Hand-over after the visit to the state grain reserve

The reserve fills 50 kg woven sacks at its depots and stacks them by hand. It wants a four-axis column palletizing robot with a sack gripper. It buys by tender: the lowest offer that meets every line wins, so this is a cheap machine for a robot. Depot fitters will repair it, with spares that they can order elsewhere. With other buyers we expect to build 120 a year.

**Work**
- One 50 kg sack at a time, 400 to 520 mm wide and 80 to 160 mm thick. The cloth is porous and dusty.
- Five sacks a minute, two shifts a day.
- Sack centres lie 0.9 to 1.8 m from the machine's axis. The pick-up and two pallets are spread over 250° round it, with the pick-up in the middle.
- Stacks reach 1.7 m, pallet included. Each sack lands within 10 mm of its place.
- A sack in the air must stay held if air or power fails.

**Site**
- Pick-up table: 50 mm rollers at 80 mm pitch, 750 mm long, tops 600 mm above the floor, 100 mm free below the tops.
- Roof clearance is 3.8 m. The base may take 1.3 by 1.1 m of floor.
- The depot's truck moves it: at most 1.2 t, forks 120 by 45 mm.
- Supply: three-phase 380 V, 5 kW, and air at 6 bar. The control cabinet stands apart.
- Grain dust everywhere.
- The gripper must come off at a standard ISO 9409-1-125-6-M10 flange, because depots may tender for other grippers later.

**Our side**
We are a plate and tube fabricator with a machine shop. Our laser cuts flat sheet only, and we have no foundry.

## Design

**What the sack asks of the arm**

The far sack centre is 1.8 m out and the near one 0.9 m. I first consider a horizontal arm that slides through a carriage. It needs 0.9 m of stroke, a second pair of long rails in the dust, and a tail that sweeps behind the column. A jointed arm needs one sealed joint instead. With 1,230 mm from slew axis to elbow and 750 mm from elbow to wrist, it reaches 1,980 mm straight and 814 mm with the elbow folded 140°.

I estimate 110 kg for carriage, inner arm and elbow drive, 55 kg for the forearm and 50 kg for the gripper. With the sack that is 265 kg. Stretched out, it tips the column with about 3.6 kN m: 100 kg at 1.98 m, 55 kg at 1.65 m and 110 kg at 0.7 m.

**Lifting 265 kg at half a metre a second**

Five sacks a minute leave 12 s each, so I want 0.55 m/s over 1,900 mm of travel. A 32 mm ball screw with 20 mm lead would have to turn at 1,650 rpm, and on 2.3 m of free length it whips at about 800. Roller chain has no such limit, is cheap, and can be bought anywhere.

Without a counterweight the chains pull 265 × (9.81 + 1.3) = 2.9 kN, which is 335 N m at the sprocket. That is close to the 360 N m of a size 90 worm gearbox. A 159 kg weight inside the column leaves 106 kg × 9.81 + 424 kg × 1.3 = 1.6 kN, or 181 N m before friction. A 2 kW servo with a spring brake drives it at 40:1.

The sprockets have 45 teeth, 228 mm across the pitch circle, so one run hangs in front of the column and the other inside it. There are two 10B chains, and either alone would hold the 2.9 kN seven times over. Each has its own adjustable anchor on the carriage, so that both pull alike.

Two size 30 rails guide the carriage. Its blocks stand 280 mm apart in height, so the arm's moment with ramps, 3.5 kN m about the rails, puts 6.3 kN on each block. They are rated at 47.3 kN.

**Column and arms from flat sheet**

At 120 a year, and without a foundry, base, column and arms are mostly laser-cut S235 plate, welded together. The column is 300 mm square with 8 mm walls. I make it from two folded halves, because every opening can then be cut flat. With the carriage at the top it leans about 0.29 mrad (3.6 kN m × 2.26 m / EI), which is 0.6 mm at the wrist.

Welding distorts, so each steel weldment is stress-relieved before its seats are cut. The rail pads get seat and shoulder in one set-up, which keeps the rails parallel. The inner arm is a box of 6 mm plate, 315 mm deep at the root and 155 mm at the tip.

**Three turning joints**

The column stands on a four-point slewing ring with inner teeth, rated for 48 kN m. A 1.5 kW servo drives it through a 28:1 planetary reducer and a 19-tooth pinion, 168:1 in all. Stretched and loaded, the machine has about 720 kg m² with the motor's rotor counted in, so 950 N m gives 1.3 rad/s². The drive is limited to 1,200 N m, which is 200 N m at the reducer; that is rated at 550. Play at the teeth grows almost ninefold at the wrist, so the reducer sits in an eccentric seat that sets the mesh.

At 70°/s the arm holds ½ × 720 × 1.22² = 540 J. One hydraulic absorber at either end takes 680 J, which is enough unless the drive still pushes too hard. The reducer would bear 2,400 N m from it, but over the absorber's 4° that adds 168 J and makes 708 J. So the controller limits the drive to 1,200 N m, which adds 84 J and makes 624 J. That leaves less than a tenth for an estimated inertia, so a stop at full speed has to be tested.

At the elbow I put the reducer in the joint itself. Forearm, gripper and sack tilt it with about 1 kN m. A size 40 cycloidal reducer carries 1.67 kN m on its own bearings, so the joint needs no others. The wrist has a planetary reducer with a crossed roller bearing and a flange output, under a 0.4 kW servo.

**Holding a loose, porous sack**

Suction leaks through woven cloth and draws in dust. Side clamps at a friction of 0.3 would need 925 N on each side and would squeeze the grain out of shape. So I carry the sack from below, on two rows of eight 14 mm stainless fingers at the table's 80 mm pitch. They pass the 30 mm gaps between rollers with 8 mm to spare on each side.

Each row swings 52° on a shaft, cranked by a 50 mm air cylinder. At the ends of the swing it gives 1,178 N × 65 mm = 76 N m. If half the sack's weight lay on the finger tips, 159 mm from the shaft, it would need 44 N m with the lift's ramp. A press plate steadies the sack from above. At full air it would add about 60 N m and could force the jaws open, so a regulator holds it at 2 bar, which adds 20. A pilot-operated check valve on each jaw cylinder keeps the jaw shut if a tube bursts. The finger bars move out in three 20 mm steps for wider sacks.

**Lines through four axes**

The conduit loops on the floor round the base and enters the back of the column. A slip ring would need no loop, but costs more and dislikes dust. A round energy chain follows the lift, and a conduit arches over the elbow. At the wrist the gripper's hose rolls in one 54 mm bend between a fixed sleeve and the rim of a tray, which allows half a turn each way.

**Building and mending it**

The slew reducer goes into the drum with its pinion on, then its motor, both through a door in the wall. They come out the same way with the robot still anchored. Rails and counterweight are fitted while the column lies flat, and the weight is parked on two screws through the wall. The column is stood up, and head drive, carriage, chains, arms and gripper follow. For work on the chains the weight is parked again at the top. Hatches open on the chain tension nuts and on the weight's anchor, and the pleated rail covers pull off.

**Check against the brief**

- 50 kg: met for slewing ring, rails, chains, elbow and jaws, as worked above. Wrist and gripper frame are to be tested under load.
- Sack sizes: missed at 520 by 160 mm, the rest to be tested. The closed fingers leave 416 to 534 mm at their knees but lean in above them, so a 160 mm sack has only about 390 to 505 mm at half its height. Its shoulders may also meet the finger bars, whose screw heads stand 325 to 443 mm apart. The press covers 70 to 185 mm. The swing arms need two more 20 mm steps, which give about 585 mm at half height and 520 mm between the screw heads. The arms now clear the gripper frame by only 3 mm when open and would strike it if merely lengthened, so their new shape has to be worked out, and the sack's sag between tips 220 mm apart tested. So far out the fingers also sit 17 mm higher, which leaves only 8 mm between a 160 mm sack and the raised press, to be tested too.
- Five a minute: to be tested. Two 1.2 m lifts at 2.6 s, two 125° swings at 2.7 s and two jaw strokes at 0.5 s make 11.6 s in series, and lifts and swings can overlap.
- Two shifts: to be tested for chain and worm wear.
- 0.9 to 1.8 m and 250°: met by the arm, with 814 to 1,980 mm and 290°.
- 1.7 m stack: met. At the top the opening fingers pass 1,920 mm above the floor.
- Within 10 mm: to be tested. As cut, 0.4 mm of tooth play is 3.5 mm at full reach, before adjustment.
- Sack held on failure: met for air at first, by the check valves. They trap nearly 6 bar, of which the sack alone needs 3.5; how long the seals keep that has to be tested. For power, the brake holds the lift, with 8 N m at the motor against 3, and the valves keep their position.
- Roller table: met. The tips dip about 75 mm below the roller tops, where 100 mm is free.
- 3.8 m roof: met, 3.41 m over the lift motor.
- Floor: missed. The plate is 1,100 by 940 mm, but the conduit loop reaches about 0.9 m from the axis. On one side it lies where the near edge of a pallet would stand, and its upper end swings round with the column. The lines must rise through the open middle of the slewing ring instead; their way through the turntable has to be worked out, and their life under twist tested.
- 1.2 t: to be weighed. My first estimate was 985 kg, but the pieces as drawn add up to about 1.1 t.
- Forks: met in section, the channels are 130 by 55 mm inside. They lie 910 mm apart, and the truck's forks must spread that far, which the buyer still has to be asked.
- 380 V: met. 5 kW: to be tested, since the four motors are rated at 4.65 kW together at their shafts, before losses. Air: to be tested, since sack and press need about 5 of the 6 bar at the jaw cylinders, and the check valves take some to open.
- Dust: ring, reducers and blocks are sealed; to be tested. Grain dust can also explode, and no motor, valve or switch in the model is rated for that. The buyer must name the zone, and these parts must be chosen for it before release.
- Tool flange: met, with the 80 mm centring bore held to H7.
- Spares: mostly standard sizes; few makers offer the elbow reducer or a rail brake, so a second one must be found for each.
- Price: not costed. It has to be before we bid, since the lowest offer wins.

There are weak spots, and the first can't stay. There is no fall catch behind the two chains. The carriage needs a spring-closed brake on its rails that trips on a slack chain or overspeed and grips with twice the 2.6 kN of carriage, arm and sack, since it must stop them and not only hold them; its trip and its place on the carriage have to be worked out and its catch tested, and it adds to the price. Slew, elbow and wrist have no brakes. After a power cut the first two could coast to their stops, and the wrist has no stop to protect its hose. So their three drives are bought with resistors that are switched across the motors' windings when the power fails, which brakes them; how far the joints still run has to be tested. Beside a neighbour the fingers must open above it, so a sack drops by its own thickness and about 70 mm more. That is up to 230 mm, and the test of the 10 mm has to include it; if it fails, the way the fingers open must change.

The model that follows doesn't have the rail brake, the parts chosen for the dust zone, the new way for the lines or the wider steps yet, and all four hold up its release. Without the first two someone could be hurt; without the other two the offer fails the tender.

design.py (build123d, millimetres) builds the pieces and their assembly, and ends with product, the parts list, where each made piece names the folder of its shop programs. Its other words: bodies: what moves as one, the first standing still; joins: how the copies of a body hold; joints: a tree, each at 0 in the pose drawn; loops: pins that close a linkage; couples: gears, screws, belts and cables; cables: drawn only; order: each copy with the way it comes from, and how far; show: about six seconds of the product at work; stands: false if it is held, hung or bolted down; mounted: what a wall, door or bench holds; slings: cloth or cord fast to two bodies; yearly: how many are made in a year; spec: the ratings, loads, sizes and flows of such a product; drives: what moves each axis; tools: tool points with their payload; tolerances: datums, sizes and fits that matter, by piece. Part 1 of 6:

FILE: design.py
import math
from functools import cache

from build123d import *


# ---- Pose and ranges
BASE_TURN = 31  # floor plate against the arm
ELBOW_TURN = 45  # forearm against the inner arm
GRIPPER_TURN = 42  # gripper frame against the inner arm
SLEW_RANGE, LIFT_RANGE, ELBOW_RANGE, WRIST_RANGE = 145, 950, 140, 180  # each way from the middle

# ---- Shop standards
FIT = 0.04  # clearance of a spigot or a keyed seat, taken off the shaft
WIDE_FIT = 0.12  # the same from 160 across, between two made pieces
LEAD = 0.8  # lead-in chamfer
PLATE_EDGE, SHEET_EDGE = 0.5, 0.3  # chamfer on the cut edges that a hand meets
WELD_STOCK = 1  # left on a seat that is cut once its weldment is welded and stress-relieved
PITCH = {4: 0.7, 5: 0.8, 6: 1, 8: 1.25, 10: 1.5, 12: 1.75, 14: 2, 16: 2}
CLEAR = {4: 4.5, 5: 5.5, 6: 6.6, 8: 9, 10: 11, 12: 13.5, 14: 15.5, 16: 17.5, 20: 22}
COUNTERBORE = {6: 11, 8: 15, 10: 18, 12: 20}
DOWEL = 10
GROMMET_HOLE = 36
SWITCH_THREAD, SWITCH_OUT, SWITCH_IN = 12, 5, 25  # short inductive switches M12 x 1, set 2 mm off their dogs
EARTH = 6  # earth screws; the paint is masked under their terminals
PLUGS = {10: (1, 8, 5), 16: (1.5, 10, 8)}  # DIN 906: pitch, length, key
UP = (Align.CENTER, Align.CENTER, Align.MIN)
DOWN = (Align.CENTER, Align.CENTER, Align.MAX)


def polar(radius, angle):
    return (radius * math.cos(math.radians(angle)), radius * math.sin(math.radians(angle)))


def ring(circle, count, start=0):
    """Points evenly spaced on a bolt circle."""
    return [polar(circle / 2, start + 360 * k / count) for k in range(count)]


def grid(xs, ys):
    return [(x, y) for x in xs for y in ys]


def both(size, middle=0):
    return (middle - size, middle + size)


def facing(origin, way, x=None):
    """A place whose z axis points along way."""
    return Location(Plane(origin, x_dir=x, z_dir=way))


# ---- Base
FLOOR_L, FLOOR_W, FLOOR_T, FLOOR_OPENING = 1100, 940, 15, 700
ANCHORS = grid((-360, -120, 120, 360), both(435))
CHANNEL_W, CHANNEL_H, CHANNEL_L, CHANNEL_T, CHANNEL_BEND, CHANNEL_X = 140, 60, 640, 5, 6, 455
CONNECTOR_AT, CONNECTOR_H, CONNECTOR_OUTLET = (-228, 405), 150, 108  # between the two fork lanes, and its conduit leaves above them
CONNECTOR_HOLES = grid(both(60, CONNECTOR_AT[0]), both(48, CONNECTOR_AT[1]))
FLOOR_EARTH = (-50, 405)
DRUM_D, DRUM_T, DRUM_H = 750, 8, 350
DRUM_SEAM = 200  # angle of the weld seam
LEAD_HOLE_TURN, LEAD_HOLE_Z = -50, 225  # the slew motor's leads leave the drum here, in the middle of a screwed cover
LEAD_COVER, LEAD_COVER_HOLES = (26, 236), grid(both(24), (-106, 0, 106))  # half angle and height; angle and height of each screw
DRIVE_TURN = 120  # where the slew drive and its door lie
DOOR, DOOR_HOLES, DOOR_T, DOOR_Z = (23, 316), grid((-19.5, 0, 19.5), both(148)), 2, 165  # the slew motor, and then its reducer, come out through it
WINDOW_HALF, DRUM_WINDOWS = 21, [(DRIVE_TURN, DOOR_Z, 276), (LEAD_HOLE_TURN, LEAD_HOLE_Z, 180)]  # half angle; angle, middle and height of the openings behind door and cover
DECK_T, RING_SEAT = 25, 2
DECK_Z = FLOOR_T + DRUM_H
DECK_TOP = DECK_Z + DECK_T
DECK_HAND_HOLE, DECK_HAND_AT = 280, polar(-90, DRIVE_TURN)

# ---- Slewing ring with inner teeth, and its drive
RING_OD, RING_RACE, RING_ID, RING_H = 616, 544, 470, 71
RING_OUTER_H, RING_STEP, RING_FACE, RING_OUTER_CIRCLE = 45, 13, 40, 590
RING_OUTER_HOLES, RING_INNER_HOLES = ring(RING_OUTER_CIRCLE, 18, 10), ring(505, 18, 10)
MODULE, RING_TEETH, PINION_TEETH, BACKLASH = 4, 114, 19, 0.2
RING_TIPS = MODULE * (RING_TEETH - 1.8)  # bore over the teeth, whose tips are cut back by a tenth of the module
DECK_SEAT, TABLE_SEAT = (RING_RACE - 4, RING_OD + 0.2), (RING_ID - 4, RING_RACE + 0.2)  # inner and outer diameter of the ring's two seats
RING_Z = DECK_TOP - RING_SEAT
PINION_AT = polar(MODULE * (RING_TEETH - PINION_TEETH) / 2, DRIVE_TURN)
PINION_W, PINION_SHAFT, PINION_Z, PINION_HUB, PINION_HUB_L = 44, 40, RING_Z + 10, 64, 24
# The pinion slides onto the reducer's keyed shaft by hand. The end screw draws it against the shoulder, and a set screw square to the key takes up the play
PINION_SET_SCREW, PINION_SET_L = 10, 12
ECCENTRIC, SEAT_D, SEAT_SPIGOT, SEAT_T, SEAT_STEPS = 0.5, 250, 190, 15, 24
SEAT_AT = tuple(p + q for p, q in zip(PINION_AT, polar(ECCENTRIC, DRIVE_TURN + 90)))
SEAT_CIRCLE = 220
SEAT_HOLES = [(SEAT_AT[0] + x, SEAT_AT[1] + y) for x, y in ring(SEAT_CIRCLE, 6, DRIVE_TURN)]
SLEW_REDUCER, SLEW_PILOT, SLEW_REDUCER_HOLES, SLEW_REDUCER_L, SLEW_RATIO = 142, 130, ring(165, 4, 45), 160, 28
END_WASHER_D, END_WASHER_T = 52, 5
STOP_R, STOP_SIZE, STOP_H = 345, 40, 57
DOG_R, DOG_H, DOG_HALF = 335, 60, 3.5  # both faces of the dog are radial, this angle from its middle
# Each shock absorber alone stops the loaded arm from full speed: 540 J of its 680, or 624 with the drive still pushing. The dog meets it 4.5 degrees past the range, and it strokes 4 more.
# It lies on the tangent to the dog's path at half stroke, so the dog is never more than 2 degrees out of square.
ABSORBER_D, ABSORBER_L, ABSORBER_BODY, ABSORBER_STROKE, ABSORBER_NUT_D, ABSORBER_NUT_T = 45, 145, 95, 23, 57, 9  # M45 x 1.5
ABSORBER_TAIL = ABSORBER_L - ABSORBER_STROKE / 2  # from its rear end to the tangent point
ABSORBER_R, ABSORBER_TURN, ABSORBER_Z, BRACKET_W, BRACKET_H, BRACKET_THICK, BRACKET_BACK = 331, 25, 32, 62, 63, 25, 25
SLEW_TRIP = SLEW_RANGE + 1 + DOG_HALF  # the dog's edge meets a limit switch 1 degree past the range
SLEW_SWITCHES = [polar(STOP_R, a) for a in (180, *both(180 - SLEW_TRIP))]
LIFT_DAMPER, ELBOW_DAMPER = (40, 38, 8, 14), (54, 50, 12, 20)  # elastomer profile dampers: diameter, height, thread and length of the screw

# ---- Turntable
TABLE_D, TABLE_T = 766, 25
TABLE_Z = RING_Z + RING_H - RING_SEAT
TABLE_TOP = TABLE_Z + TABLE_T
SKIRT_T, SKIRT_H, SKIRT_GAP, SKIRT_HOLE = 2, 88, 0.3, 7
STRIP_EDGE = 0.5  # radius of the edges of the skirt's and the tray rim's strip, as it is sold
SKIRT_TURNS = [22.5 + 45 * k for k in range(8)]  # the skirt is in two halves
FOOT_D, FOOT_T = 670, 20
FOOT_HOLES, FOOT_DOWELS = ring(616, 12, 15), ring(616, 2, 90)
KEY_HOLE, KEY_PLUG, KEY_PORTS = 14, 16, ring(RING_OUTER_CIRCLE, 2)  # a key reaches the slewing ring's screws with the column in place

COLUMN, COLUMN_T, COLUMN_BEND, COLUMN_L = 300, 8, 10, 2625
COLUMN_Z = TABLE_TOP + FOOT_T
COLUMN_TOP = COLUMN_Z + COLUMN_L
FACE_X = -COLUMN / 2
IDLER_SLOT_H = 250
CONDUIT_D, CONDUIT_Y, CONDUIT_Z = 50, 62, 60
CONDUIT_HOLES = grid(both(27, CONDUIT_Y), both(27, CONDUIT_Z))
BUNDLE_EXITS = [(-20, 55), (-20, 115)]  # x and height of the holes in the far wall
HATCH_W, HATCH_H, HATCH_ZS, HATCH_LAP = 180, 440, (340, 2330), 22  # in the back wall: below for the tension nuts, above for the parked counterweight's chain anchor
HATCH_HOLES = grid(both((HATCH_W + HATCH_LAP) / 2), (-210, -70, 70, 210))
COLUMN_EARTH = facing((100, COLUMN / 2 - COLUMN_T, 150), (0, -1, 0), (0, 0, -1))
DUCT, DUCT_T, DUCT_CORNER, DUCT_L, DUCT_Z, DUCT_X = 30, 2, 3, 2050, 200, 115  # keep the leads off the counterweight
DUCT_Y = COLUMN_T + (DUCT - COLUMN) / 2
PAD_W, PAD_T, PAD_SHOULDER = 40, 12, 4  # seat and shoulder of both rails are milled in one set-up on the welded column
RAIL_Y, RAIL_L, RAIL_PITCH, RAIL_SCREWS = 100, 2430, 80, 31
RAIL_HOLES = [RAIL_PITCH * (k - (RAIL_SCREWS - 1) / 2) for k in range(RAIL_SCREWS)]
RAIL_W, RAIL_H, RAIL_SINK, BLOCK_TOP, BLOCK_Z = 28, 26, 12, 45, 140  # size 30 profile rail, long blocks
BLOCK_HOLES = grid(both(30), both(20))
POST_D, POST_L, POST_AT = 30, 55, (-175, -46)  # the carriage meets a damper 40 past the range, 35 after its switch, and presses it in by 16 at most
HEAD_T, HEAD_FRONT, HEAD_BACK, HEAD_HALF = 25, -228, 165, 162
HEAD_TOP = COLUMN_TOP + HEAD_T
HEAD_CABLE_HOLE = (115, -112)
# The eyes stand the column up before the head drive and its leads are fitted; the finished robot is carried by its fork channels only
EYE_X, EYE_Y, EYE_D, EYE_HOLE, EYE_RISE, EYE_T = 103, 146, 85, 45, 41, 15

# ---- Lift drive
GEARBOX_L, GEARBOX_W, GEARBOX_H, GEARBOX_AXIS, GEARBOX_CENTRES, GEARBOX_FLANGE = 200, 130, 240, 103, 90, 128
SHAFT_X, GEARBOX_Y, LIFT_RATIO = -66, -88, 40
SHAFT_Z = HEAD_TOP + GEARBOX_AXIS
GEARBOX_FEET, GEARBOX_LIP = grid(both(70), both(50)), 12  # NMRV 090: 140 x 100, for M12
HEAD_SHAFT_D, HEAD_COLLAR_D, HEAD_SHAFT_FROM, HEAD_SHAFT_TO = 35, 44, GEARBOX_Y - GEARBOX_W / 2 - 4, 130
CHAIN_PITCH, CHAIN_ROLLER, CHAIN_PLATE, CHAIN_INSIDE, CHAIN_OUTSIDE = 15.875, 10.16, 14.7, 9.65, 17  # ISO 606 10B-1
CHAIN_PIN, CHAIN_LINK = 5.08, 13.4  # pin, and room between the plates of a connecting link
SPROCKET_TEETH, SPROCKET_T, SPROCKET_L, CHAIN_RUN = 45, 9, 40, 165.5  # the run from sprocket to idler is in pitches
CHAIN_YS = (0, 40)
CHAIN_Y = sum(CHAIN_YS) / 2
CHAIN_R = CHAIN_PITCH / 2 / math.sin(math.pi / SPROCKET_TEETH)
CHAIN_SLOT = both(38, CHAIN_Y)
CHAIN_SLOT_X = both(128, SHAFT_X)
HEAD_COLLAR = (GEARBOX_Y + GEARBOX_W / 2 + 5, CHAIN_YS[0] - SPROCKET_T / 2)
HEAD_KEYS = [(GEARBOX_Y, 100), (sum(CHAIN_YS) / 2 + (SPROCKET_L - SPROCKET_T) / 2, 70)]  # middle, length
KEYS = {25: (8, 7, 4), 40: (12, 8, 5), 35: (10, 8, 5), 22: (6, 6, 3.5), 19: (6, 6, 3.5), 14: (5, 5, 3)}  # DIN 6885: width, height, depth in the shaft
PILLOW = {25: dict(axis=36.5, long=140, wide=38, bolts=105, hole=13, slot=18, foot=15, hub=34.5, body=23, ring=33.7, reach=(-19.8, 14.3), grub=(6, -15.3)),
          35: dict(axis=47.6, long=167, wide=48, bolts=127, hole=17, slot=21, foot=18, hub=45.4, body=28, ring=46.1, reach=(-25.4, 17.5), grub=(8, -19.4))}  # UCP205, UCP207
HEAD_BEARING_Y, HEAD_BEARING_SCREW = 105, 14
SHIM_T = 2  # peeled in leaves of 0.05 until the head shaft lies free in its pillow block
RISER_L, RISER_W, RISER_H = 170, 50, GEARBOX_AXIS - PILLOW[HEAD_SHAFT_D]["axis"] - SHIM_T
RISER_HOLES = grid(both(PILLOW[HEAD_SHAFT_D]["bolts"] / 2), (0,))
IDLER_Z = SHAFT_Z - CHAIN_RUN * CHAIN_PITCH
AXLE_D, AXLE_L, AXLE_COLLAR_D, AXLE_FLATS, AXLE_FLAT_L, STUD_Y, IDLER_W = 30, 170, 38, 22, 36, 65, 16
CIRCLIP_GROOVE, CIRCLIP_W = 28.6, 1.6  # DIN 471, 30 x 1.5
STUDS = [(SHAFT_X, y) for y in both(STUD_Y, CHAIN_Y)]
# Two lift chains over the head and two return chains under the idlers are pinned by their connecting links to anchors on the carriage and the weight
LIFT_RUNS, ANCHOR_SPAN = (83, 87.5), 6  # pitches from the sprocket down to the weight and to the carriage, and between an anchor's pins
RETURN_RUNS = tuple(CHAIN_RUN - run - ANCHOR_SPAN for run in LIFT_RUNS)
WEIGHT_ANCHOR_Z, CARRIAGE_ANCHOR_Z = (SHAFT_Z - (run + ANCHOR_SPAN / 2) * CHAIN_PITCH for run in LIFT_RUNS)
ANCHOR_L, ANCHOR_EAR, ANCHOR_EAR_L, ANCHOR_EYE = 110, 13, 17, 5.1  # each ear takes the place of an inner link
ANCHOR_PINS, ANCHOR_ROWS = both(ANCHOR_SPAN / 2 * CHAIN_PITCH), [y - CHAIN_Y for y in CHAIN_YS]

# ---- Carriage
CARRIAGE_Z = (COLUMN_Z + COLUMN_TOP) / 2
CARRIAGE_H, CARRIAGE_T, CARRIAGE_WALL, CARRIAGE_DEPTH = 460, 20, 8, 63
PLATE_W, PLATE_H = COLUMN - 2 * CARRIAGE_WALL, CARRIAGE_H - 2 * CARRIAGE_WALL
PLATE_BACK = FACE_X - PAD_T - BLOCK_TOP
PLATE_FRONT = PLATE_BACK - CARRIAGE_T
END_NOTCH = 42  # room in the carriage's end plates for rails, chains and a grease gun at the blocks
BLOCK_SEAT, ANCHOR_SEAT, SEAT_CORNER = (66, 104), (72, 122), 7  # milled into the welded carriage
CARRIAGE_BLOCK_HOLES = [(y + b, z + a) for y, z in grid(both(RAIL_Y), both(BLOCK_Z)) for a, b in BLOCK_HOLES]
ARM_BOLTS, ARM_DOWELS = grid(both(112), (-198, -66, 66, 198)), grid(both(112), (0,))
# Each chain has an anchor of its own on the carriage. Its jack screw is set until both chains pull alike, and stays as its stop once it is clamped
ANCHOR_W, ANCHOR_H, ANCHOR_RISE, ANCHOR_TRAVEL = 20, 35, SHAFT_X - CHAIN_R - PLATE_BACK, 8
ANCHOR_HOLES, ANCHOR_THREAD = grid((0,), both(25)), 20
ANCHOR_SLOTS = [(y, CARRIAGE_ANCHOR_Z - CARRIAGE_Z + z) for y in CHAIN_YS for _, z in ANCHOR_HOLES]
CARRIAGE_SEATS = [*((at, BLOCK_SEAT) for at in grid(both(RAIL_Y), both(BLOCK_Z))), ((CHAIN_Y, CARRIAGE_ANCHOR_Z - CARRIAGE_Z), ANCHOR_SEAT)]
JACK_BAR_L, JACK_BAR_W, JACK_BAR_H, JACK_GAP, JACK_SCREW_L, JACK_HOLES = 64, 16, 20, 12, 40, grid((0,), ANCHOR_ROWS)
CAM_Y, CAM_L, CAM_T, CAM_H = -30, 80, 15, FACE_X - SWITCH_OUT - 2 - PLATE_BACK - WELD_STOCK
LIFT_SWITCHES = [(CAM_Y, CARRIAGE_Z - COLUMN_Z + z) for z in both(LIFT_RANGE + 5 + CAM_L / 2)]  # the cam's edge meets them 5 past the range
BELLOWS_L = (COLUMN_L - CARRIAGE_H) / 2
BELLOWS_PLEATS, BELLOWS_FOLD, BELLOWS_HALF, BELLOWS_T, BELLOWS_PROUD = 28, 40, 158, 1, 9
BELLOWS_CUFF = 85  # plain fabric between the upper cover's pleats and the carriage; it folds flat as the cover shuts

# ---- Counterweight
WEIGHT_W, WEIGHT_H, WEIGHT_FRONT_T, WEIGHT_BACK_T, WEIGHT_Y = 240, 440, 140, 65, 15
WEIGHT_ANCHOR_T, WEIGHT_ANCHOR_HOLES = 25, grid((0,), (-24, 0, 24))
WEIGHT_X = SHAFT_X + CHAIN_R - WEIGHT_ANCHOR_T / 2  # face that the chains' anchor is screwed to
WEIGHT_Z = COLUMN_TOP - LIFT_RANGE - 60 - WEIGHT_H / 2  # clears the head plate with the arm down on its damper
WEIGHT_ANCHOR_AT = (CHAIN_Y - WEIGHT_Y, WEIGHT_ANCHOR_Z - WEIGHT_Z)
WEIGHT_BOLTS = [(WEIGHT_ANCHOR_AT[0] + y, WEIGHT_ANCHOR_AT[1] + z) for y, z in WEIGHT_ANCHOR_HOLES]
WEIGHT_SINK, WEIGHT_WINDOW, WEIGHT_NOTCH = 15, (80, 120), (80, 85)
WEIGHT_CLAMPS = grid((0,), both(130))  # holes to lift the back slab by, and to hold it on the mill
SHOE_W, SHOE_L, SHOE_T, SHOE_BORE, SHOE_SLEEVE, SHOE_HOLES = 64, 60, 35, 16.5, 14, grid(both(20), (0,))
SHOES = grid(both(88), both(180))
ROD_D, ROD_FOOT, ROD_HEAD, ROD_OUT = 16, 24, 50, 25  # threaded at both ends, and drawn to 20 kN so that the weight can't sway
REST_L, REST_RING_H = 185, 30  # posts that take the rods, and catch the weight above the idlers
ROD_L = HEAD_TOP + ROD_OUT - (TABLE_TOP + REST_L - ROD_FOOT)
RODS = [(WEIGHT_X + SHOE_T / 2, WEIGHT_Y + y) for y in both(SHOES[-1][0])]
# Two screws through the far wall park the weight: at mid height for standing the column up and for transport, at the top, with the arm down on its damper, for work on chains or gearbox
PARK_SCREW, PARK_DEPTH, PARK_BACK, PARK_RISES = 12, 25, 25, both(120)
PARK_HOLES = [(WEIGHT_X - PARK_BACK, WEIGHT_Z - COLUMN_Z + up + z) for up in (0, LIFT_RANGE + 40) for z in PARK_RISES]
PARK_STOWED = grid((-110,), (40, 80))

# ---- Inner arm
ELBOW_X, ARM_Z, ARM_W, ARM_T = -1230, 1652, 160, 6
ARM_ROOT_H, ARM_TIP_H, ARM_KINK = 315, 155, 230  # the kink is measured from the elbow
ARM_FLANGE_W, ARM_FLANGE_T, ARM_WINDOW = 280, 15, (144, 250)
ARM_ROOT_X = PLATE_FRONT - ARM_FLANGE_T
ARM_SPAN = ARM_ROOT_X - ELBOW_X
ARM_SLOPE = math.degrees(math.atan2(ARM_ROOT_H - ARM_TIP_H, ARM_SPAN - ARM_KINK))
ARM_INSIDE = ARM_W - 2 * ARM_T
ARM_BEND = 10
HAND_HOLE, HAND_COVER, HAND_X = (130, 90), (180, 140), ARM_SPAN - 120  # in the underside, for the chain anchors' screws
HAND_COVER_HOLES = grid(both(75), both(55))
RIB_X, RIB_HOLE = 560, 90
RIB_H = ARM_TIP_H + (RIB_X - ARM_KINK) * math.tan(math.radians(ARM_SLOPE)) - ARM_T - ARM_T / math.cos(math.radians(ARM_SLOPE))
STOP_RIB_X, STOP_RIB_H = 186, ARM_TIP_H - 2 * ARM_T  # backs the webs where the elbow's dampers meet them
BOSS_D, HOUSING_H, HOUSING_Z = 220, 160, 1650
HOUSING_RECESS, HOUSING_SHOULDER, ELBOW_PILOT, ELBOW_PILOT_L, HOUSING_ROOM = 192, 40, 160, 24, 163  # seat of a size 40 cycloidal reducer
ELBOW_CASE_HOLES, ELBOW_OUTPUT_HOLES, ELBOW_OUTPUT_D = ring(175, 16, 11.25), ring(104, 8), 135
ELBOW_OUTPUT_Z, ELBOW_FLANGE_T, ELBOW_RATIO = 1643, 24, 153
MOTOR_PLATE_D, MOTOR_PLATE_T, MOTOR_PLATE_HOLES, MOTOR_PLATE_FIT = 200, 15, ring(180, 6, 30), 0.01
HOUSING_TOP = HOUSING_Z + HOUSING_H
GREASE_PLUG, GREASE_TURN, GREASE_ZS = 10, 120, (75, 115)  # inlet and vent; spent grease is pushed down through the gears to a plug in the hub flange
HOSE_D, POST_ROD, HOSE_POST_L, ARM_POST_X = 25, 20, 430, 215
POST_HOLE, ARM_EARTH = POST_ROD + 0.2, (150, 45)  # each post is welded into the top and the bottom plate of its arm
HOSE_BESIDE = (HOSE_D + POST_ROD) / 2 + 1
SADDLE_W, SADDLE_RISE, SADDLE_HOLE, SADDLE_T = 62, 31, 50, 5
CLIP_XS, CLIP_Y, CLIP_W, CLIP_H, CLIP_L, CLIP_T, CLIP_HOLES = (380, 850), 9, 44, 26, 20, 1.5, grid((0,), both(32))  # hold the conduit and the elbow's leads on the arm's top
CARRIER_XS, CARRIER_RISE, CARRIER_Z, CARRIER_HANG, CARRIER_ROOT, CARRIER_PAD, CARRIER_T = (105, -195), 95, 1850, 550, 60, 76, 8  # the lift's energy chain hangs behind the column

# ---- Forearm and wrist
FOREARM_L, FOREARM_W, FOREARM_H, FOREARM_T, FOREARM_Z = 750, 150, 125, 5, 1515
FOREARM_INSIDE, FOREARM_TOP = FOREARM_W - 2 * FOREARM_T, FOREARM_Z + FOREARM_H
HUB_Z, HUB_H, HUB_WALL, HUB_FLANGE_T, HUB_STEP, HUB_RECESS = 1493, 153, 10, 25, 2, 3
HUB_SUMP, HUB_SUMP_H = 80, 4  # gathers the grease under the reducer's open output face
O_RING_CORD, CASE_O_RING, HUB_O_RING, HUB_GROOVE_W, HUB_GROOVE_H = 2.5, 156, 124, 3.3, 1.9  # seal the reducer's case and its output face
HUB_COVER_HOLES, COVER_T = ring(BOSS_D - HUB_WALL, 6, 30), 3
WRIST_D, WRIST_WALL, WRIST_Z, WRIST_H, WRIST_FLANGE_T, WRIST_STEP = 180, 10, 1512, 131, 20, 2
WRIST_PILOT, WRIST_OUTPUT_D, WRIST_OUTPUT_Z, WRIST_REDUCER_L, WRIST_RATIO = 115, 90, 1480, 125, 70
WRIST_CASE_HOLES, WRIST_OUTPUT_HOLES, WRIST_CASE_FLANGE = ring(135, 8, 22.5), ring(62, 8, 22.5), 10
WRIST_COVER_HOLES = ring(WRIST_D - WRIST_WALL, 4, 45)
FOREARM_WEB_FROM = math.sqrt(BOSS_D**2 - FOREARM_INSIDE**2) / 2
FOREARM_WEB_TO = FOREARM_L - math.sqrt(WRIST_D**2 - FOREARM_INSIDE**2) / 2
ELBOW_POST_X, WRIST_POST_X, WRIST_POST_H, WRIST_POST_REACH, WRIST_POST_BEND = 175, 615, 415, 320, 30
ELBOW_STOP_X, ELBOW_STOP_L, ELBOW_DAMPER_ZS = 244, 198, (165, 179)
BOX_X, BOX_Z, BOX_L, BOX_H, BOX_W, BOX_T, BOX_BEND, PANEL_T = 850, 1480, 200, 225, 144, 2, 24, 3
BOX_INLET_Z, BOX_OUTLET_X = 50, 50
ROOF_LINES = [((6, 0), 18), ((-9.5, 5.5), 7), ((-9.5, -5.5), 6)]  # place and diameter of the gripper hose and the wrist motor's two cables in the roof's grommet
LID_BAR_L, LID_BAR_W, LID_BAR_T = 140, 20, 6
LID_HOLES = grid(both(50, BOX_L / 2), (BOX_T + LID_BAR_W / 2, BOX_H - LID_BAR_W / 2))
REGULATOR_AT, GAUGE_HOLE, SIGHT_WINDOW, VENT_SLOT = (150, 185), 42, (150, 135, 28), (45, 160, 14, 55)
VALVES_AT, TERMINALS_AT, BOX_EARTH, PANE_LAP = [(100, 50), (100, 90)], (85, 161), (18, 150), 5
VALVE_T, VALVE_PORTS, VALVE_PORT_TOP, BRACKET_T = 22, grid((-22, 0, 22), (6,)), 40, 3  # two outlets, then the inlet
REGULATOR_HOLES, VALVE_HOLES, TERMINAL_HOLES = grid(both(32), (0,)), grid(both(11), (-13,)), grid((0,), both(35))
PANEL_HOLES = [(a + x, b + y) for (a, b), holes in [(REGULATOR_AT, REGULATOR_HOLES), (TERMINALS_AT, TERMINAL_HOLES), *((v, VALVE_HOLES) for v in VALVES_AT)] for x, y in holes]

# ---- Gripper; x across, y along the sack
TOOL_D, TOOL_T, TOOL_HUB, TOOL_BORE, TOOL_BORE_H, TOOL_THROUGH, TOOL_RIM = 160, 20, 100, 80, 30, 40, 4  # ISO 9409-1-125-6-M10
TOOL_SEAT = TOOL_D + 0.1  # the standard fixes the flange's size, so most of the clearance is in its seat
TOOL_HOLES, TOOL_DOWEL = ring(125, 6), polar(125 / 2, 90)
FRAME_Z, BEAM_W, BEAM_H, LONG_BEAM_L, LONG_BEAM_X, CROSS_BEAM_Y = 1330, 40, 80, 640, 265, 200
CROSS_BEAM_L, FRAME_TOP = 2 * LONG_BEAM_X - BEAM_W, FRAME_Z + BEAM_H
SLOT_W, SLOT_LIP, SLOT_ROOM, SLOT_DEPTH, BEAM_CORE = 10.2, 4, 20, 12.5, 8.5  # 40 x 80 profile, slot 10
TOP_T, TOP_W, TOP_L, TOP_TONGUE, TOP_RECESS = 15, 380, 260, 160, 3
TOOL_Z = FRAME_TOP + TOP_T - TOP_RECESS
TOOL_H = WRIST_OUTPUT_Z - TOOL_Z
TOP_BEAM_HOLES = grid(both(55), both(CROSS_BEAM_Y))
JAW_X, JAW_SHAFT_D, JAW_SHAFT_L, JAW_POSE = 170, 25, 510, -40
JAW_WIDER, JAW_SWING = 12, 40
JAW_Z = FRAME_Z - PILLOW[JAW_SHAFT_D]["axis"]
HUB_R, SWING_T, SWING_Y, JAW_KEY_L = 26, 20, 240, 25
BAR_FROM, BAR_T, BAR_W, BAR_L, BAR_BOLT = 95, 30, 40, 600, 10
BAR_SETTINGS, SWING_FOOT, SWING_THREAD = 4, 20, 16  # each finger bar can be set out by three steps of 20, for sacks 400 to 520 wide
SWING_HOLES = [BAR_BOLT * (2 * k - 1) for k in range(BAR_SETTINGS + 1)]
FINGER_D, FINGER_PITCH, FINGER_COUNT, FINGER_KNEE, FINGER_TINE, FINGER_ANGLE, FINGER_BEND = 14, 80, 8, 260, 205, 95, 28
FINGER_HOLE, FINGER_CHAMFER, FINGER_SCREW = FINGER_D + 0.2, 1.5, 6
FINGER_YS = [FINGER_PITCH * (k - (FINGER_COUNT - 1) / 2) for k in range(FINGER_COUNT)]
CRANK_R, CRANK_T, CRANK_EYE, CYLINDER_Y = 72, 15, 17, 100
CRANK_TURN = 90 + (JAW_SWING - JAW_WIDER) / 2 - JAW_POSE  # from the keyway to the eye
CYLINDER_STROKE, CYLINDER_OUT, CLEVIS_L = 63, 14, 64
CYLINDER_SHOULDER = 170 + CYLINDER_STROKE + CYLINDER_OUT
ROD_PIN, REAR_PIN, BUSH_WALL = 16, 12, 2
CRANK_PIN = (JAW_X + polar(CRANK_R, CRANK_TURN + JAW_POSE)[0], JAW_Z + polar(CRANK_R, CRANK_TURN + JAW_POSE)[1])
REAR_DEPTH = 16  # ISO 15552 MP2: from the pin to the clevis's base plate
LUG_X, LUG_H, LUG_T = CRANK_PIN[0] - CYLINDER_SHOULDER - CLEVIS_L, FRAME_TOP - CRANK_PIN[1], 31
LUG_NOSE, LUG_HEEL, LUG_BOLTS = REAR_DEPTH - 3, 27, (-18, 4)  # the lug is flat toward the cylinder, and has its foot behind the pin
TOP_LUG_HOLES = [(s * (LUG_X + x), -s * CYLINDER_Y) for s in (1, -1) for x in LUG_BOLTS]
PRESS_SIZE, PRESS_YOKE, PRESS_STROKE, PRESS_HOLES = 54, 12, 125, grid(both(19), both(19))  # for sacks 70 to 185 thick
PRESS_BODY = PRESS_STROKE + 45
PRESS_W, PRESS_L, PRESS_T, PRESS_LIP, PRESS_BEND, PRESS_ACCESS = 200, 400, 3, 22, 4, 20
YOKE_HOLES, PRESS_PORTS = ring(34, 4), (-45, 10 - PRESS_BODY)
JUNCTION_X, JUNCTION_L, MANIFOLD_Y, MANIFOLD_L, EAR = 165, 110, 110, 70, 5
PRESS_PAD_W, PRESS_PAD_L, PRESS_PAD_T, PRESS_PAD_Y = 180, 115, 5, 138  # ribbed rubber keeps the sack from sliding lengthwise in a swing

# ---- Hose tray on the tool flange: as the wrist turns, the gripper hose rolls in one bend between a sleeve on the wrist and the tray's rim
GRIPPER_HOSE_D, HOSE_BEND = 18, 54
SLEEVE_D, SLEEVE_BORE, SLEEVE_FLANGE, SLEEVE_FLANGE_T = 120, 116, 150, 10
TRAY_Z, TRAY_T, TRAY_BORE, TRAY_HOLES = TOOL_Z + TOOL_T, 4, TOOL_HUB + 2, [polar(70, a) for a in (30, 150, 210, 330)]
RIM_INSIDE, RIM_T, RIM_H, RIM_FROM, RIM_SWEEP = SLEEVE_D + 2 * GRIPPER_HOSE_D + 4 * HOSE_BEND, 2, 26, 195, 315  # the hose leaves through the gap
SLEEVE_TOP = WRIST_Z - WRIST_CASE_FLANGE
SLEEVE_H = SLEEVE_TOP - TRAY_Z - TRAY_T - 2
P_CLIP_W, P_CLIP_BAND, P_CLIP_R, P_CLIP_REACH = 12, 0.8, 11.3, 17  # outer radius of the loop, and from the hose's axis to the screw
TRAY_CLIP_TURNS, TRAY_CLIP_R = (200, 320), RIM_INSIDE / 2 - P_CLIP_R - 0.7 - P_CLIP_REACH
TRAY_CLIP_HOLES, SLEEVE_CLIP_HOLE, BOX_CLIP_HOLE = [polar(TRAY_CLIP_R, a) for a in TRAY_CLIP_TURNS], (0, 68), (60, 19)

# ---- Servo motors: flange, pilot, bolt circle, screw, shaft, shaft length, body length, flange thickness, plug, rotor
SERVO = {130: dict(pilot=110, circle=145, screw=8, shaft=22, out=45, body=165, flange=12, plug=26, rotor=65),
         80: dict(pilot=70, circle=90, screw=6, shaft=19, out=35, body=145, flange=8, plug=18, rotor=46),
         60: dict(pilot=50, circle=70, screw=5, shaft=14, out=30, body=130, flange=7, plug=14, rotor=34)}
BRAKE_L, BRAKE_CAP = 15, 35
SLEW_MOTOR_L = 135  # the 1.5 kW motor is shorter than the lift's, so its shaft draws out of the reducer before it meets the floor
SLEW_INPUT, LIFT_INPUT, ELBOW_INPUT, WRIST_INPUT = (130, 80, 50), (130, 212, 35), (80, 130, 32), (60, 80, 28)  # motor, length and diameter of each reducer's input


def servo_holes(size):
    return ring(SERVO[size]["circle"], 4, 45)


# ======== Features that many pieces share
def on(points, z):
    """The points of a pattern, on the face at height z."""
    return Locations(*[(x, y, z) for x, y in points])


def under(points, z):
    """The same on a face that looks down."""
    return Locations(*[Location((x, y, z), (180, 0, 0)) for x, y in points])


def radial(radius, angle, z):
    return facing((*polar(radius, angle), z), (*polar(1, angle), 0), (0, 0, 1))


def drilled(d, depth):
    Cylinder(d / 2, depth, align=DOWN, mode=Mode.SUBTRACT)


def tapped(d, depth):
    """A blind thread, drilled three pitches deeper."""
    drilled(d, depth)
    drilled(round(d - PITCH[d] + 0.01, 1), depth + 3 * PITCH[d])


def port(d, through):
    """A hole for a screw plug."""
    pitch, length, _ = PLUGS[d]
    drilled(d, length + 3)
    drilled(d - pitch, through)


def sunk(d, through, sink=None):
    """A counterbored hole for a cap screw."""
    drilled(CLEAR[d], through)
    drilled(COUNTERBORE[d], sink or d + 1)


def rims(part, *sides):
    """The outline of a plate on its lower face (0), its upper face (-1), or both."""
    return [edge for side in sides for edge in part.faces().sort_by(Axis.Z)[side].outer_wire().edges()]


def corners(profile):
    """Radius and height of each corner of a section given as (diameter, z); a third number chamfers that corner."""
    points = []
    for k, (d, z, *edge) in enumerate(profile):
        here = Vector(d / 2, z)
        neighbours = [Vector(other[0] / 2, other[1]) for other in (profile[k - 1], profile[(k + 1) % len(profile)])]
        points += [here + (other - here).normalized() * edge[0] for other in neighbours] if edge else [here]
    return points


def turned(profile):
    """The section of a piece turned about z."""
    return Face(Wire.make_polygon([(p.X, 0, p.Y) for p in corners(profile)]))


def folded(line, t, bend):
    """The section of a folded sheet, from the corners of its middle line."""
    with BuildSketch(mode=Mode.PRIVATE) as section:
        with BuildLine():
            FilletPolyline(*line, radius=bend + t / 2)
        trace(line_width=t)
    return section.sketch


def keyed_bore(d):
    """The section of a bore with its DIN 6885 keyway, toward +x."""
    w, h, t = KEYS[d]
    with BuildSketch(mode=Mode.PRIVATE) as bore:
        Circle(d / 2)
        Rectangle(keyway_top(d), w, align=(Align.MIN, Align.CENTER))
    return bore.sketch


def keyway_top(d):
    return d / 2 + KEYS[d][1] - KEYS[d][2] + 0.3


def key_seat(d, middle, length):
    """The outline of a key on the floor of its seat, in a shaft along z."""
    with BuildSketch(Plane((d / 2 - KEYS[d][2], 0, middle), x_dir=(0, 0, 1), z_dir=(1, 0, 0)), mode=Mode.PRIVATE) as seat:
        SlotOverall(length, KEYS[d][0])
    return seat.sketch


def toothed(teeth, thicker, low, high):
    """An involute outline between the radii low and high, with a tooth on +x."""
    pitch = MODULE * teeth / 2
    base = pitch * math.cos(math.radians(20))

    def half(r):
        a = math.acos(min(base / r, 1))
        return math.degrees((math.pi * MODULE / 2 + thicker) / 2 / pitch + math.tan(math.radians(20)) - math.radians(20) - math.tan(a) + a)

    start, edges = max(base, low), []
    radii = [start + (high - start) * k / 5 for k in range(6)]
    for k in range(teeth):
        a, b = 360 * k / teeth, 360 * (k + 1) / teeth
        for side in (-1, 1):
            edges.append(Edge.make_spline([Vector(polar(r, a + side * half(r))) for r in radii]))
            if low < start:
                edges.append(Edge.make_line(polar(low, a + side * half(start)), polar(start, a + side * half(start))))
        edges.append(Edge.make_three_point_arc(polar(high, a - half(high)), polar(high, a), polar(high, a + half(high))))
        edges.append(Edge.make_three_point_arc(polar(low, a + half(start)), polar(low, (a + b) / 2), polar(low, b - half(start))))
    return Face(Wire(edges))


# ======== Base
@cache
def make_floor_plate():
    with BuildPart() as plate:
        with BuildSketch():
            RectangleRounded(FLOOR_L, FLOOR_W, 30)
            Circle(FLOOR_OPENING / 2, mode=Mode.SUBTRACT)  # the slew motor is let down into it to come off
        extrude(amount=FLOOR_T)
        chamfer(rims(plate, -1), PLATE_EDGE)
        with on(ANCHORS, FLOOR_T):
            Hole(CLEAR[20] / 2)
        with on(CONNECTOR_HOLES, FLOOR_T):
            Hole(8 / 2)
        with on([FLOOR_EARTH], FLOOR_T):
            Hole(EARTH / 2)
    return plate.part


CHANNEL_LINE = [(s * (CHANNEL_W - CHANNEL_T) / 2, z) for s, z in ((-1, 0), (-1, CHANNEL_H - CHANNEL_T / 2), (1, CHANNEL_H - CHANNEL_T / 2), (1, 0))]


@cache
def make_fork_channel():
    with BuildPart() as channel:
        extrude(folded(CHANNEL_LINE, CHANNEL_T, CHANNEL_BEND), CHANNEL_L, dir=(0, 0, 1))
    return channel.part


def rolled(inside, t, z0, z1, start, sweep):
    """A hoop about z, from the angle start on."""
    return Solid.revolve(turned([(inside, z0), (inside + 2 * t, z0), (inside + 2 * t, z1), (inside, z1)]).rotate(Axis.Z, start), sweep, Axis.Z)


def drum_screws(radius, turn, z, holes):
    return [radial(radius, turn + a, z + rise) for a, rise in holes]


def drum_threads(radius):
    return drum_screws(radius, DRIVE_TURN, DOOR_Z, DOOR_HOLES) + drum_screws(radius, LEAD_HOLE_TURN, LEAD_HOLE_Z, LEAD_COVER_HOLES)


@cache
def make_drum_shell():
    with BuildPart() as shell:
        add(rolled(DRUM_D - 2 * DRUM_T, DRUM_T, 0, DRUM_H, DRUM_SEAM, 360))
        for turn, z, height in DRUM_WINDOWS:
            add(rolled(DRUM_D - 4 * DRUM_T, 3 * DRUM_T, *both(height / 2, z), turn - WINDOW_HALF, 2 * WINDOW_HALF), mode=Mode.SUBTRACT)
        with Locations(*drum_threads(DRUM_D / 2 + 1)):
            drilled(6, 2 * DRUM_T)
    return shell.part


def drum_cover(half, height, holes):
    with BuildPart(mode=Mode.PRIVATE) as cover:
        add(rolled(DRUM_D, DOOR_T, *both(height / 2), -half, 2 * half))
        chamfer(cover.faces().sort_by(SortBy.AREA)[-1].edges(), SHEET_EDGE)
        with Locations(*drum_screws(DRUM_D / 2 + 2 * DOOR_T, 0, 0, holes)):
            drilled(CLEAR[6], 3 * DOOR_T)
    return cover.part


@cache
def make_service_door():
    return drum_cover(*DOOR, DOOR_HOLES)


@cache
def make_lead_cover():
    with BuildPart() as cover:
        add(drum_cover(*LEAD_COVER, LEAD_COVER_HOLES))
        with Locations(radial(DRUM_D / 2 + 2 * DOOR_T, 0, 0)):
            drilled(GROMMET_HOLE, 3 * DOOR_T)
    return cover.part


@cache
def make_deck():
    with BuildPart() as deck:
        Cylinder(DRUM_D / 2, DECK_T, align=UP)
        add(rolled(DECK_SEAT[0], (DECK_SEAT[1] - DECK_SEAT[0]) / 2, DECK_T - RING_SEAT, DECK_T, 0, 360), mode=Mode.SUBTRACT)  # seat and pilot of the outer ring
        for points, d in (([SEAT_AT], SEAT_SPIGOT), ([DECK_HAND_AT], DECK_HAND_HOLE), (RING_OUTER_HOLES, 12), (SEAT_HOLES, 10), (SLEW_SWITCHES, SWITCH_THREAD)):
            with on(points, DECK_T):
                drilled(d, DECK_T)
    return deck.part


@cache
def make_slew_dog():  # x from the slew axis
    near, far, taper = *both(STOP_SIZE / 2, DOG_R), math.tan(math.radians(DOG_HALF))
    with BuildPart() as dog:
        with BuildSketch():
            Polygon((near, -near * taper), (far, -far * taper), (far, far * taper), (near, near * taper), align=None)
        extrude(amount=DOG_H)
    return dog.part


@cache
def make_stop_block():  # the pads behind the carriage's end plates
    with BuildPart() as block:
        Box(STOP_SIZE, STOP_SIZE, STOP_H, align=UP)
    return block.part


@cache
def make_absorber_bracket():
    with BuildPart() as bracket:
        with BuildSketch():
            Rectangle(BRACKET_W, BRACKET_H, align=(Align.CENTER, Align.MIN))
            with Locations((0, ABSORBER_Z)):
                Circle((ABSORBER_D + 1) / 2, mode=Mode.SUBTRACT)
        extrude(amount=BRACKET_THICK)
    return bracket.part


SEAT_PROFILE = [(SEAT_D, 0, LEAD), (SEAT_D, SEAT_T, LEAD), (SEAT_SPIGOT - WIDE_FIT, SEAT_T), (SEAT_SPIGOT - WIDE_FIT, 2 * SEAT_T, LEAD)]


@cache
def make_eccentric_seat():
    with BuildPart() as seat:
        revolve(turned([(0, 0), *SEAT_PROFILE, (0, 2 * SEAT_T)]))
        with Locations((0, -ECCENTRIC)):
            add(Solid.revolve(turned([(0, 0), (SLEW_PILOT + 2 * LEAD, 0), (SLEW_PILOT, LEAD), (SLEW_PILOT, 2 * SEAT_T), (0, 2 * SEAT_T)]), 360, Axis.Z), mode=Mode.SUBTRACT)
            with on(SLEW_REDUCER_HOLES, 2 * SEAT_T):
                sunk(10, 2 * SEAT_T)
        with on(ring(SEAT_CIRCLE, SEAT_STEPS), SEAT_T):
            drilled(CLEAR[10], SEAT_T)
    return seat.part


def pinion_set_screw(radius):
    return radial(radius, 90, -PINION_HUB_L / 2)


@cache
def make_slew_pinion():
    root = MODULE * (PINION_TEETH / 2 - 1.25)
    with BuildPart() as pinion:
        with BuildSketch() as teeth:
            add(toothed(PINION_TEETH, -BACKLASH, root, MODULE * (PINION_TEETH / 2 + 1)))
            fillet([corner for corner in teeth.vertices() if Vector(corner).length < root + 0.1], 0.5 * MODULE)
        extrude(amount=PINION_W)
        revolve(turned([(0, -PINION_HUB_L), (PINION_HUB, -PINION_HUB_L, LEAD), (PINION_HUB, 0), (0, 0)]))
        extrude(keyed_bore(PINION_SHAFT), PINION_W, both=True, mode=Mode.SUBTRACT)
        with Locations((0, 0, -PINION_HUB_L), Location((0, 0, PINION_W), (180, 0, 0))):
            Cone(PINION_SHAFT / 2 + LEAD, PINION_SHAFT / 2, LEAD, align=UP, mode=Mode.SUBTRACT)
        with Locations(pinion_set_screw(PINION_HUB / 2)):
            drilled(PINION_SET_SCREW, PINION_HUB / 2)
    return pinion.part


@cache
def make_end_washer():
    with BuildPart() as washer:
        Cylinder(END_WASHER_D / 2, END_WASHER_T, align=UP)
        Hole(CLEAR[10] / 2)
    return washer.part


@cache
def make_turntable():
    with BuildPart() as table:
        Cylinder(TABLE_D / 2, TABLE_T, align=UP)
        chamfer(rims(table, -1), PLATE_EDGE)
        add(rolled(TABLE_SEAT[0], (TABLE_SEAT[1] - TABLE_SEAT[0]) / 2, 0, RING_SEAT, 0, 360), mode=Mode.SUBTRACT)  # seat and pilot of the inner ring
        with on(RING_INNER_HOLES, TABLE_T):
            sunk(12, TABLE_T)
        for points, d, depth in ((FOOT_HOLES, 16, TABLE_T), (FOOT_DOWELS, DOWEL, TABLE_T), (STUDS, 12, TABLE_T), (KEY_PORTS, KEY_HOLE, TABLE_T)):
            with on(points, TABLE_T):
                drilled(d, depth)
        with Locations(*[radial(TABLE_D / 2, a, TABLE_T / 2) for a in SKIRT_TURNS]):
            tapped(6, 14)
    return table.part


@cache
def make_dust_skirt():
    with BuildPart() as skirt:
        add(rolled(TABLE_D, SKIRT_T, -SKIRT_H, 0, SKIRT_GAP / 2, 180 - SKIRT_GAP))
        fillet(skirt.edges().filter_by(GeomType.CIRCLE), STRIP_EDGE)
        with Locations(*[radial(TABLE_D / 2 + 2 * SKIRT_T, a, -TABLE_T / 2) for a in SKIRT_TURNS[:4]]):
            drilled(SKIRT_HOLE, 3 * SKIRT_T)
    return skirt.part


# ======== Column
@cache
def make_foot_flange():
    with BuildPart() as flange:
        with BuildSketch():
            Circle(FOOT_D / 2)
            RectangleRounded(COLUMN - 2 * COLUMN_T, COLUMN - 2 * COLUMN_T, COLUMN_BEND, mode=Mode.SUBTRACT)
            with Locations((SHAFT_X, CHAIN_Y)):
                RectangleRounded(CHAIN_SLOT_X[1] - CHAIN_SLOT_X[0], CHAIN_SLOT[1] - CHAIN_SLOT[0], 10, mode=Mode.SUBTRACT)  # clears the idlers
        extrude(amount=FOOT_T)
        chamfer(rims(flange, -1), PLATE_EDGE)
        for points, d in ((FOOT_HOLES, CLEAR[16]), (FOOT_DOWELS, DOWEL), (RING_INNER_HOLES, KEY_HOLE)):
            with on(points, FOOT_T):
                Hole(d / 2)
        with on(KEY_PORTS, FOOT_T):
            port(KEY_PLUG, FOOT_T)
    return flange.part


def column_line(side):
    """Middle line of a column half, from the front seam round to the back seam."""
    m = (COLUMN - COLUMN_T) / 2
    return [(-m, 0), (-m, side * m), (m, side * m), (m, 0)]


def hatch_screws(side):
    return [facing((-FACE_X, y, middle + z), (1, 0, 0)) for middle in HATCH_ZS for y, z in HATCH_HOLES if side * y > 0]


def column_half(side):
    with BuildPart(mode=Mode.PRIVATE) as half:
        extrude(folded(column_line(side), COLUMN_T, COLUMN_BEND), COLUMN_L, dir=(0, 0, 1))
        with Locations((FACE_X, CHAIN_Y)):
            Box(4 * COLUMN_T, CHAIN_SLOT[1] - CHAIN_SLOT[0], IDLER_SLOT_H, align=UP, mode=Mode.SUBTRACT)
        with BuildSketch(Plane.YZ.offset(-FACE_X)):
            with Locations(*grid((0,), HATCH_ZS)):
                RectangleRounded(HATCH_W, HATCH_H, 20)
        extrude(amount=-COLUMN_T, mode=Mode.SUBTRACT)
        with Locations(*hatch_screws(side)):
            drilled(6, COLUMN_T)
    return half.part


@cache
def make_column_near_half():
    with BuildPart() as half:
        add(column_half(-1))
        with Locations(*[facing((FACE_X, y, z), (-1, 0, 0)) for y, z in LIFT_SWITCHES]):
            drilled(SWITCH_THREAD, COLUMN_T)
    return half.part


PARK_THREADS = [facing((x, COLUMN / 2, z), (0, 1, 0)) for x, z in PARK_STOWED + PARK_HOLES]


@cache
def make_column_far_half():
    with BuildPart() as half:
        add(column_half(1))
        for points, d in (([(CONDUIT_Y, CONDUIT_Z)], CONDUIT_D), (CONDUIT_HOLES, 6)):
            with Locations(*[facing((-FACE_X, y, z), (1, 0, 0)) for y, z in points]):
                drilled(d, COLUMN_T)
        with Locations(*[facing((x, COLUMN / 2, z), (0, 1, 0)) for x, z in BUNDLE_EXITS]):
            drilled(GROMMET_HOLE, COLUMN_T)
        with Locations(*PARK_THREADS):
            drilled(PARK_SCREW, COLUMN_T)
        with Locations(COLUMN_EARTH):
            drilled(EARTH, COLUMN_T)
    return half.part


def screwed_cover(length, width, holes):
    with BuildPart(mode=Mode.PRIVATE) as cover:
        with BuildSketch():
            RectangleRounded(length, width, 10)
        extrude(amount=COVER_T)
        with on(holes, COVER_T):
            Hole(CLEAR[6] / 2)
    return cover.part


@cache
def make_column_hatch():
    with BuildPart() as hatch:
        add(screwed_cover(HATCH_W + 2 * HATCH_LAP, HATCH_H + HATCH_LAP, HATCH_HOLES))
        chamfer(rims(hatch, -1), PLATE_EDGE)
    return hatch.part


@cache
def make_lead_duct():
    with BuildPart() as duct:
        with BuildSketch():
            RectangleRounded(DUCT, DUCT, DUCT_CORNER)
            RectangleRounded(DUCT - 2 * DUCT_T, DUCT - 2 * DUCT_T, DUCT_CORNER - DUCT_T, mode=Mode.SUBTRACT)
        extrude(amount=DUCT_L)
    return duct.part

@cache
def make_rail_pad():
    with BuildPart() as pad:
        Box(RAIL_L, PAD_W, PAD_T + PAD_SHOULDER, align=UP)
        with Locations((0, RAIL_W / 2, PAD_T)):
            Box(RAIL_L, PAD_W, PAD_SHOULDER, align=(Align.CENTER, Align.MAX, Align.MIN), mode=Mode.SUBTRACT)
        with on(grid(RAIL_HOLES, (0,)), PAD_T):
            Hole(8 / 2, PAD_T)
    return pad.part


HEAD_GEARBOX_HOLES = [(SHAFT_X + x, GEARBOX_Y + y) for x, y in GEARBOX_FEET]
HEAD_BEARING_HOLES = [(SHAFT_X + x, HEAD_BEARING_Y + y) for x, y in RISER_HOLES]


@cache
def make_head_plate():
    with BuildPart() as plate:
        with BuildSketch():
            with Locations(((HEAD_FRONT + HEAD_BACK) / 2, 0)):
                RectangleRounded(HEAD_BACK - HEAD_FRONT, 2 * HEAD_HALF, 8)
            with Locations((SHAFT_X, CHAIN_Y)):
                RectangleRounded(CHAIN_SLOT_X[1] - CHAIN_SLOT_X[0], CHAIN_SLOT[1] - CHAIN_SLOT[0], 12, mode=Mode.SUBTRACT)
        extrude(amount=HEAD_T)
        chamfer(rims(plate, 0) + plate.edges().group_by(Axis.Z)[-1], PLATE_EDGE)
        for points, d in (([HEAD_CABLE_HOLE], GROMMET_HOLE), (HEAD_GEARBOX_HOLES, 12), (HEAD_BEARING_HOLES, HEAD_BEARING_SCREW), (RODS, CLEAR[ROD_D])):
            with on(points, HEAD_T):
                drilled(d, HEAD_T)
    return plate.part


@cache
def make_lifting_eye():
    with BuildPart() as eye:
        with BuildSketch():
            Rectangle(EYE_D, EYE_RISE, align=(Align.CENTER, Align.MIN))
            with Locations((0, EYE_RISE)):
                Circle(EYE_D / 2)
                Circle(EYE_HOLE / 2, mode=Mode.SUBTRACT)
            split(bisect_by=Plane.XZ, keep=Keep.BOTTOM)
        extrude(amount=EYE_T)
    return eye.part


@cache
def make_buffer_post():
    with BuildPart() as post:
        Cylinder(POST_D / 2, POST_L, align=UP)
        with Locations((0, 0, POST_L)):
            tapped(LIFT_DAMPER[2], LIFT_DAMPER[3] + 2)
    return post.part


@cache
def make_guide_rod():
    with BuildPart() as rod:
        revolve(turned([(0, 0), (ROD_D, 0, 1.5), (ROD_D, ROD_L, 1.5), (0, ROD_L)]))
    return rod.part


@cache
def make_rest_post():
    with BuildPart() as post:
        Cylinder(POST_D / 2, REST_L, align=UP)
        with Locations((0, 0, REST_L)):
            tapped(ROD_D, ROD_FOOT + 4)
    return post.part


HEAD_SHAFT_PROFILE = [(HEAD_SHAFT_D - FIT, HEAD_SHAFT_FROM, LEAD), (HEAD_SHAFT_D - FIT, HEAD_COLLAR[0]), (HEAD_COLLAR_D, HEAD_COLLAR[0], LEAD),
                      (HEAD_COLLAR_D, HEAD_COLLAR[1], LEAD), (HEAD_SHAFT_D - FIT, HEAD_COLLAR[1]), (HEAD_SHAFT_D - FIT, HEAD_SHAFT_TO, LEAD)]


@cache
def make_head_shaft():
    with BuildPart() as shaft:
        revolve(turned([(0, HEAD_SHAFT_FROM), *HEAD_SHAFT_PROFILE, (0, HEAD_SHAFT_TO)]))
        for middle, length in HEAD_KEYS:
            extrude(key_seat(HEAD_SHAFT_D, middle, length), HEAD_SHAFT_D / 2, mode=Mode.SUBTRACT)
        with under([(0, 0)], HEAD_SHAFT_FROM):
            tapped(10, 22)
    return shaft.part


@cache
def make_bearing_riser():
    with BuildPart() as riser:
        Box(RISER_L, RISER_W, RISER_H, align=UP)
        with on(RISER_HOLES, RISER_H):
            Hole(CLEAR[HEAD_BEARING_SCREW] / 2)
    return riser.part


AXLE_SHOULDER = (CHAIN_YS[1] - CHAIN_YS[0] - IDLER_W) / 2
AXLE_PROFILE = [(AXLE_D - FIT, -AXLE_L / 2, LEAD), (AXLE_D - FIT, -AXLE_SHOULDER), (AXLE_COLLAR_D, -AXLE_SHOULDER, 0.5),
                (AXLE_COLLAR_D, AXLE_SHOULDER, 0.5), (AXLE_D - FIT, AXLE_SHOULDER), (AXLE_D - FIT, AXLE_L / 2, LEAD)]
AXLE_GROOVES = both(AXLE_SHOULDER + IDLER_W + 0.1 + CIRCLIP_W / 2)


@cache
def make_idler_axle():  # drawn down on two studs to tension the chains
    with BuildPart() as axle:
        revolve(turned([(0, -AXLE_L / 2), *AXLE_PROFILE, (0, AXLE_L / 2)]))
        for z0, z1 in (both(CIRCLIP_W / 2, z) for z in AXLE_GROOVES):
            revolve(turned([(CIRCLIP_GROOVE, z0), (AXLE_COLLAR_D, z0), (AXLE_COLLAR_D, z1), (CIRCLIP_GROOVE, z1)]), mode=Mode.SUBTRACT)
        with Locations(*[(0, y, z) for y, z in grid(both((AXLE_FLATS + AXLE_D) / 2), both(AXLE_L / 2))]):
            Box(AXLE_D, AXLE_D, 2 * AXLE_FLAT_L, mode=Mode.SUBTRACT)
        with Locations(*[facing((0, AXLE_FLATS / 2, z), (0, 1, 0)) for z in both(STUD_Y)]):
            drilled(CLEAR[12], AXLE_FLATS)
    return axle.part


# ======== Counterweight and chain anchors
SHOE_SCREWS = [(x + a, y + b) for x, y in SHOES for a, b in SHOE_HOLES]
PARK_SOCKETS = [facing((WEIGHT_W / 2, y, -PARK_BACK), (1, 0, 0)) for y in PARK_RISES]


@cache
def make_front_weight():
    with BuildPart() as slab:
        with BuildSketch():
            RectangleRounded(WEIGHT_W, WEIGHT_H, 10)
            with Locations((CHAIN_Y - WEIGHT_Y, -WEIGHT_H / 2)):
                RectangleRounded(WEIGHT_NOTCH[0], 2 * WEIGHT_NOTCH[1], 10, mode=Mode.SUBTRACT)  # clears the idlers
        extrude(amount=-WEIGHT_FRONT_T)
        with on(WEIGHT_BOLTS, 0):
            tapped(10, 20)
        with on(SHOE_SCREWS, 0):
            tapped(8, 20)
        with Locations(*PARK_SOCKETS):
            drilled(CLEAR[PARK_SCREW], PARK_DEPTH)
    return slab.part


@cache
def make_back_weight():
    with BuildPart() as slab:
        with BuildSketch():
            RectangleRounded(WEIGHT_W, WEIGHT_H, 10)
            with Locations(WEIGHT_ANCHOR_AT):
                RectangleRounded(*WEIGHT_WINDOW, 8, mode=Mode.SUBTRACT)  # the anchor comes out through it, with the chains' ends
        extrude(amount=WEIGHT_BACK_T)
        with on(SHOE_SCREWS, WEIGHT_BACK_T):
            sunk(8, WEIGHT_BACK_T, WEIGHT_SINK)
        with on(WEIGHT_CLAMPS, WEIGHT_BACK_T):
            drilled(CLEAR[8], WEIGHT_BACK_T)
    return slab.part


@cache
def make_weight_shoe():
    with BuildPart() as shoe:
        Box(SHOE_W, SHOE_L, SHOE_T, align=UP)
        with Locations(facing((0, SHOE_L / 2, SHOE_T / 2), (0, 1, 0))):
            drilled(SHOE_BORE, SHOE_L)
            Cone(SHOE_BORE / 2, SHOE_BORE / 2 + 1.5, 1.5, align=DOWN, mode=Mode.SUBTRACT)  # leads the rod in
        with on(SHOE_HOLES, SHOE_T):
            drilled(SHOE_SLEEVE, SHOE_T)
    return shoe.part


WEIGHT_EYES = [facing((x + math.copysign(ANCHOR_EAR / 2, x), y, WEIGHT_ANCHOR_T / 2), (x, 0, 0)) for x, y in grid(ANCHOR_ROWS, ANCHOR_PINS)]


@cache
def make_weight_anchor():  # its ears fit the connecting links of ISO 606 10B-1 chain
    with BuildPart() as anchor:
        with BuildSketch() as outline:
            Rectangle(ANCHOR_ROWS[1] - ANCHOR_ROWS[0], ANCHOR_L - 2 * ANCHOR_EAR_L)
            with Locations(*grid(ANCHOR_ROWS, (0,))):
                Rectangle(ANCHOR_EAR, ANCHOR_L)
            fillet(outline.vertices(), 1.5)
        extrude(amount=WEIGHT_ANCHOR_T)
        with on(WEIGHT_ANCHOR_HOLES, WEIGHT_ANCHOR_T):
            drilled(CLEAR[10], WEIGHT_ANCHOR_T)
        with Locations(*WEIGHT_EYES):
            drilled(ANCHOR_EYE, ANCHOR_EAR)
    return anchor.part


CARRIAGE_EYES = [facing((ANCHOR_EAR / 2, y, ANCHOR_RISE), (1, 0, 0)) for y in ANCHOR_PINS]
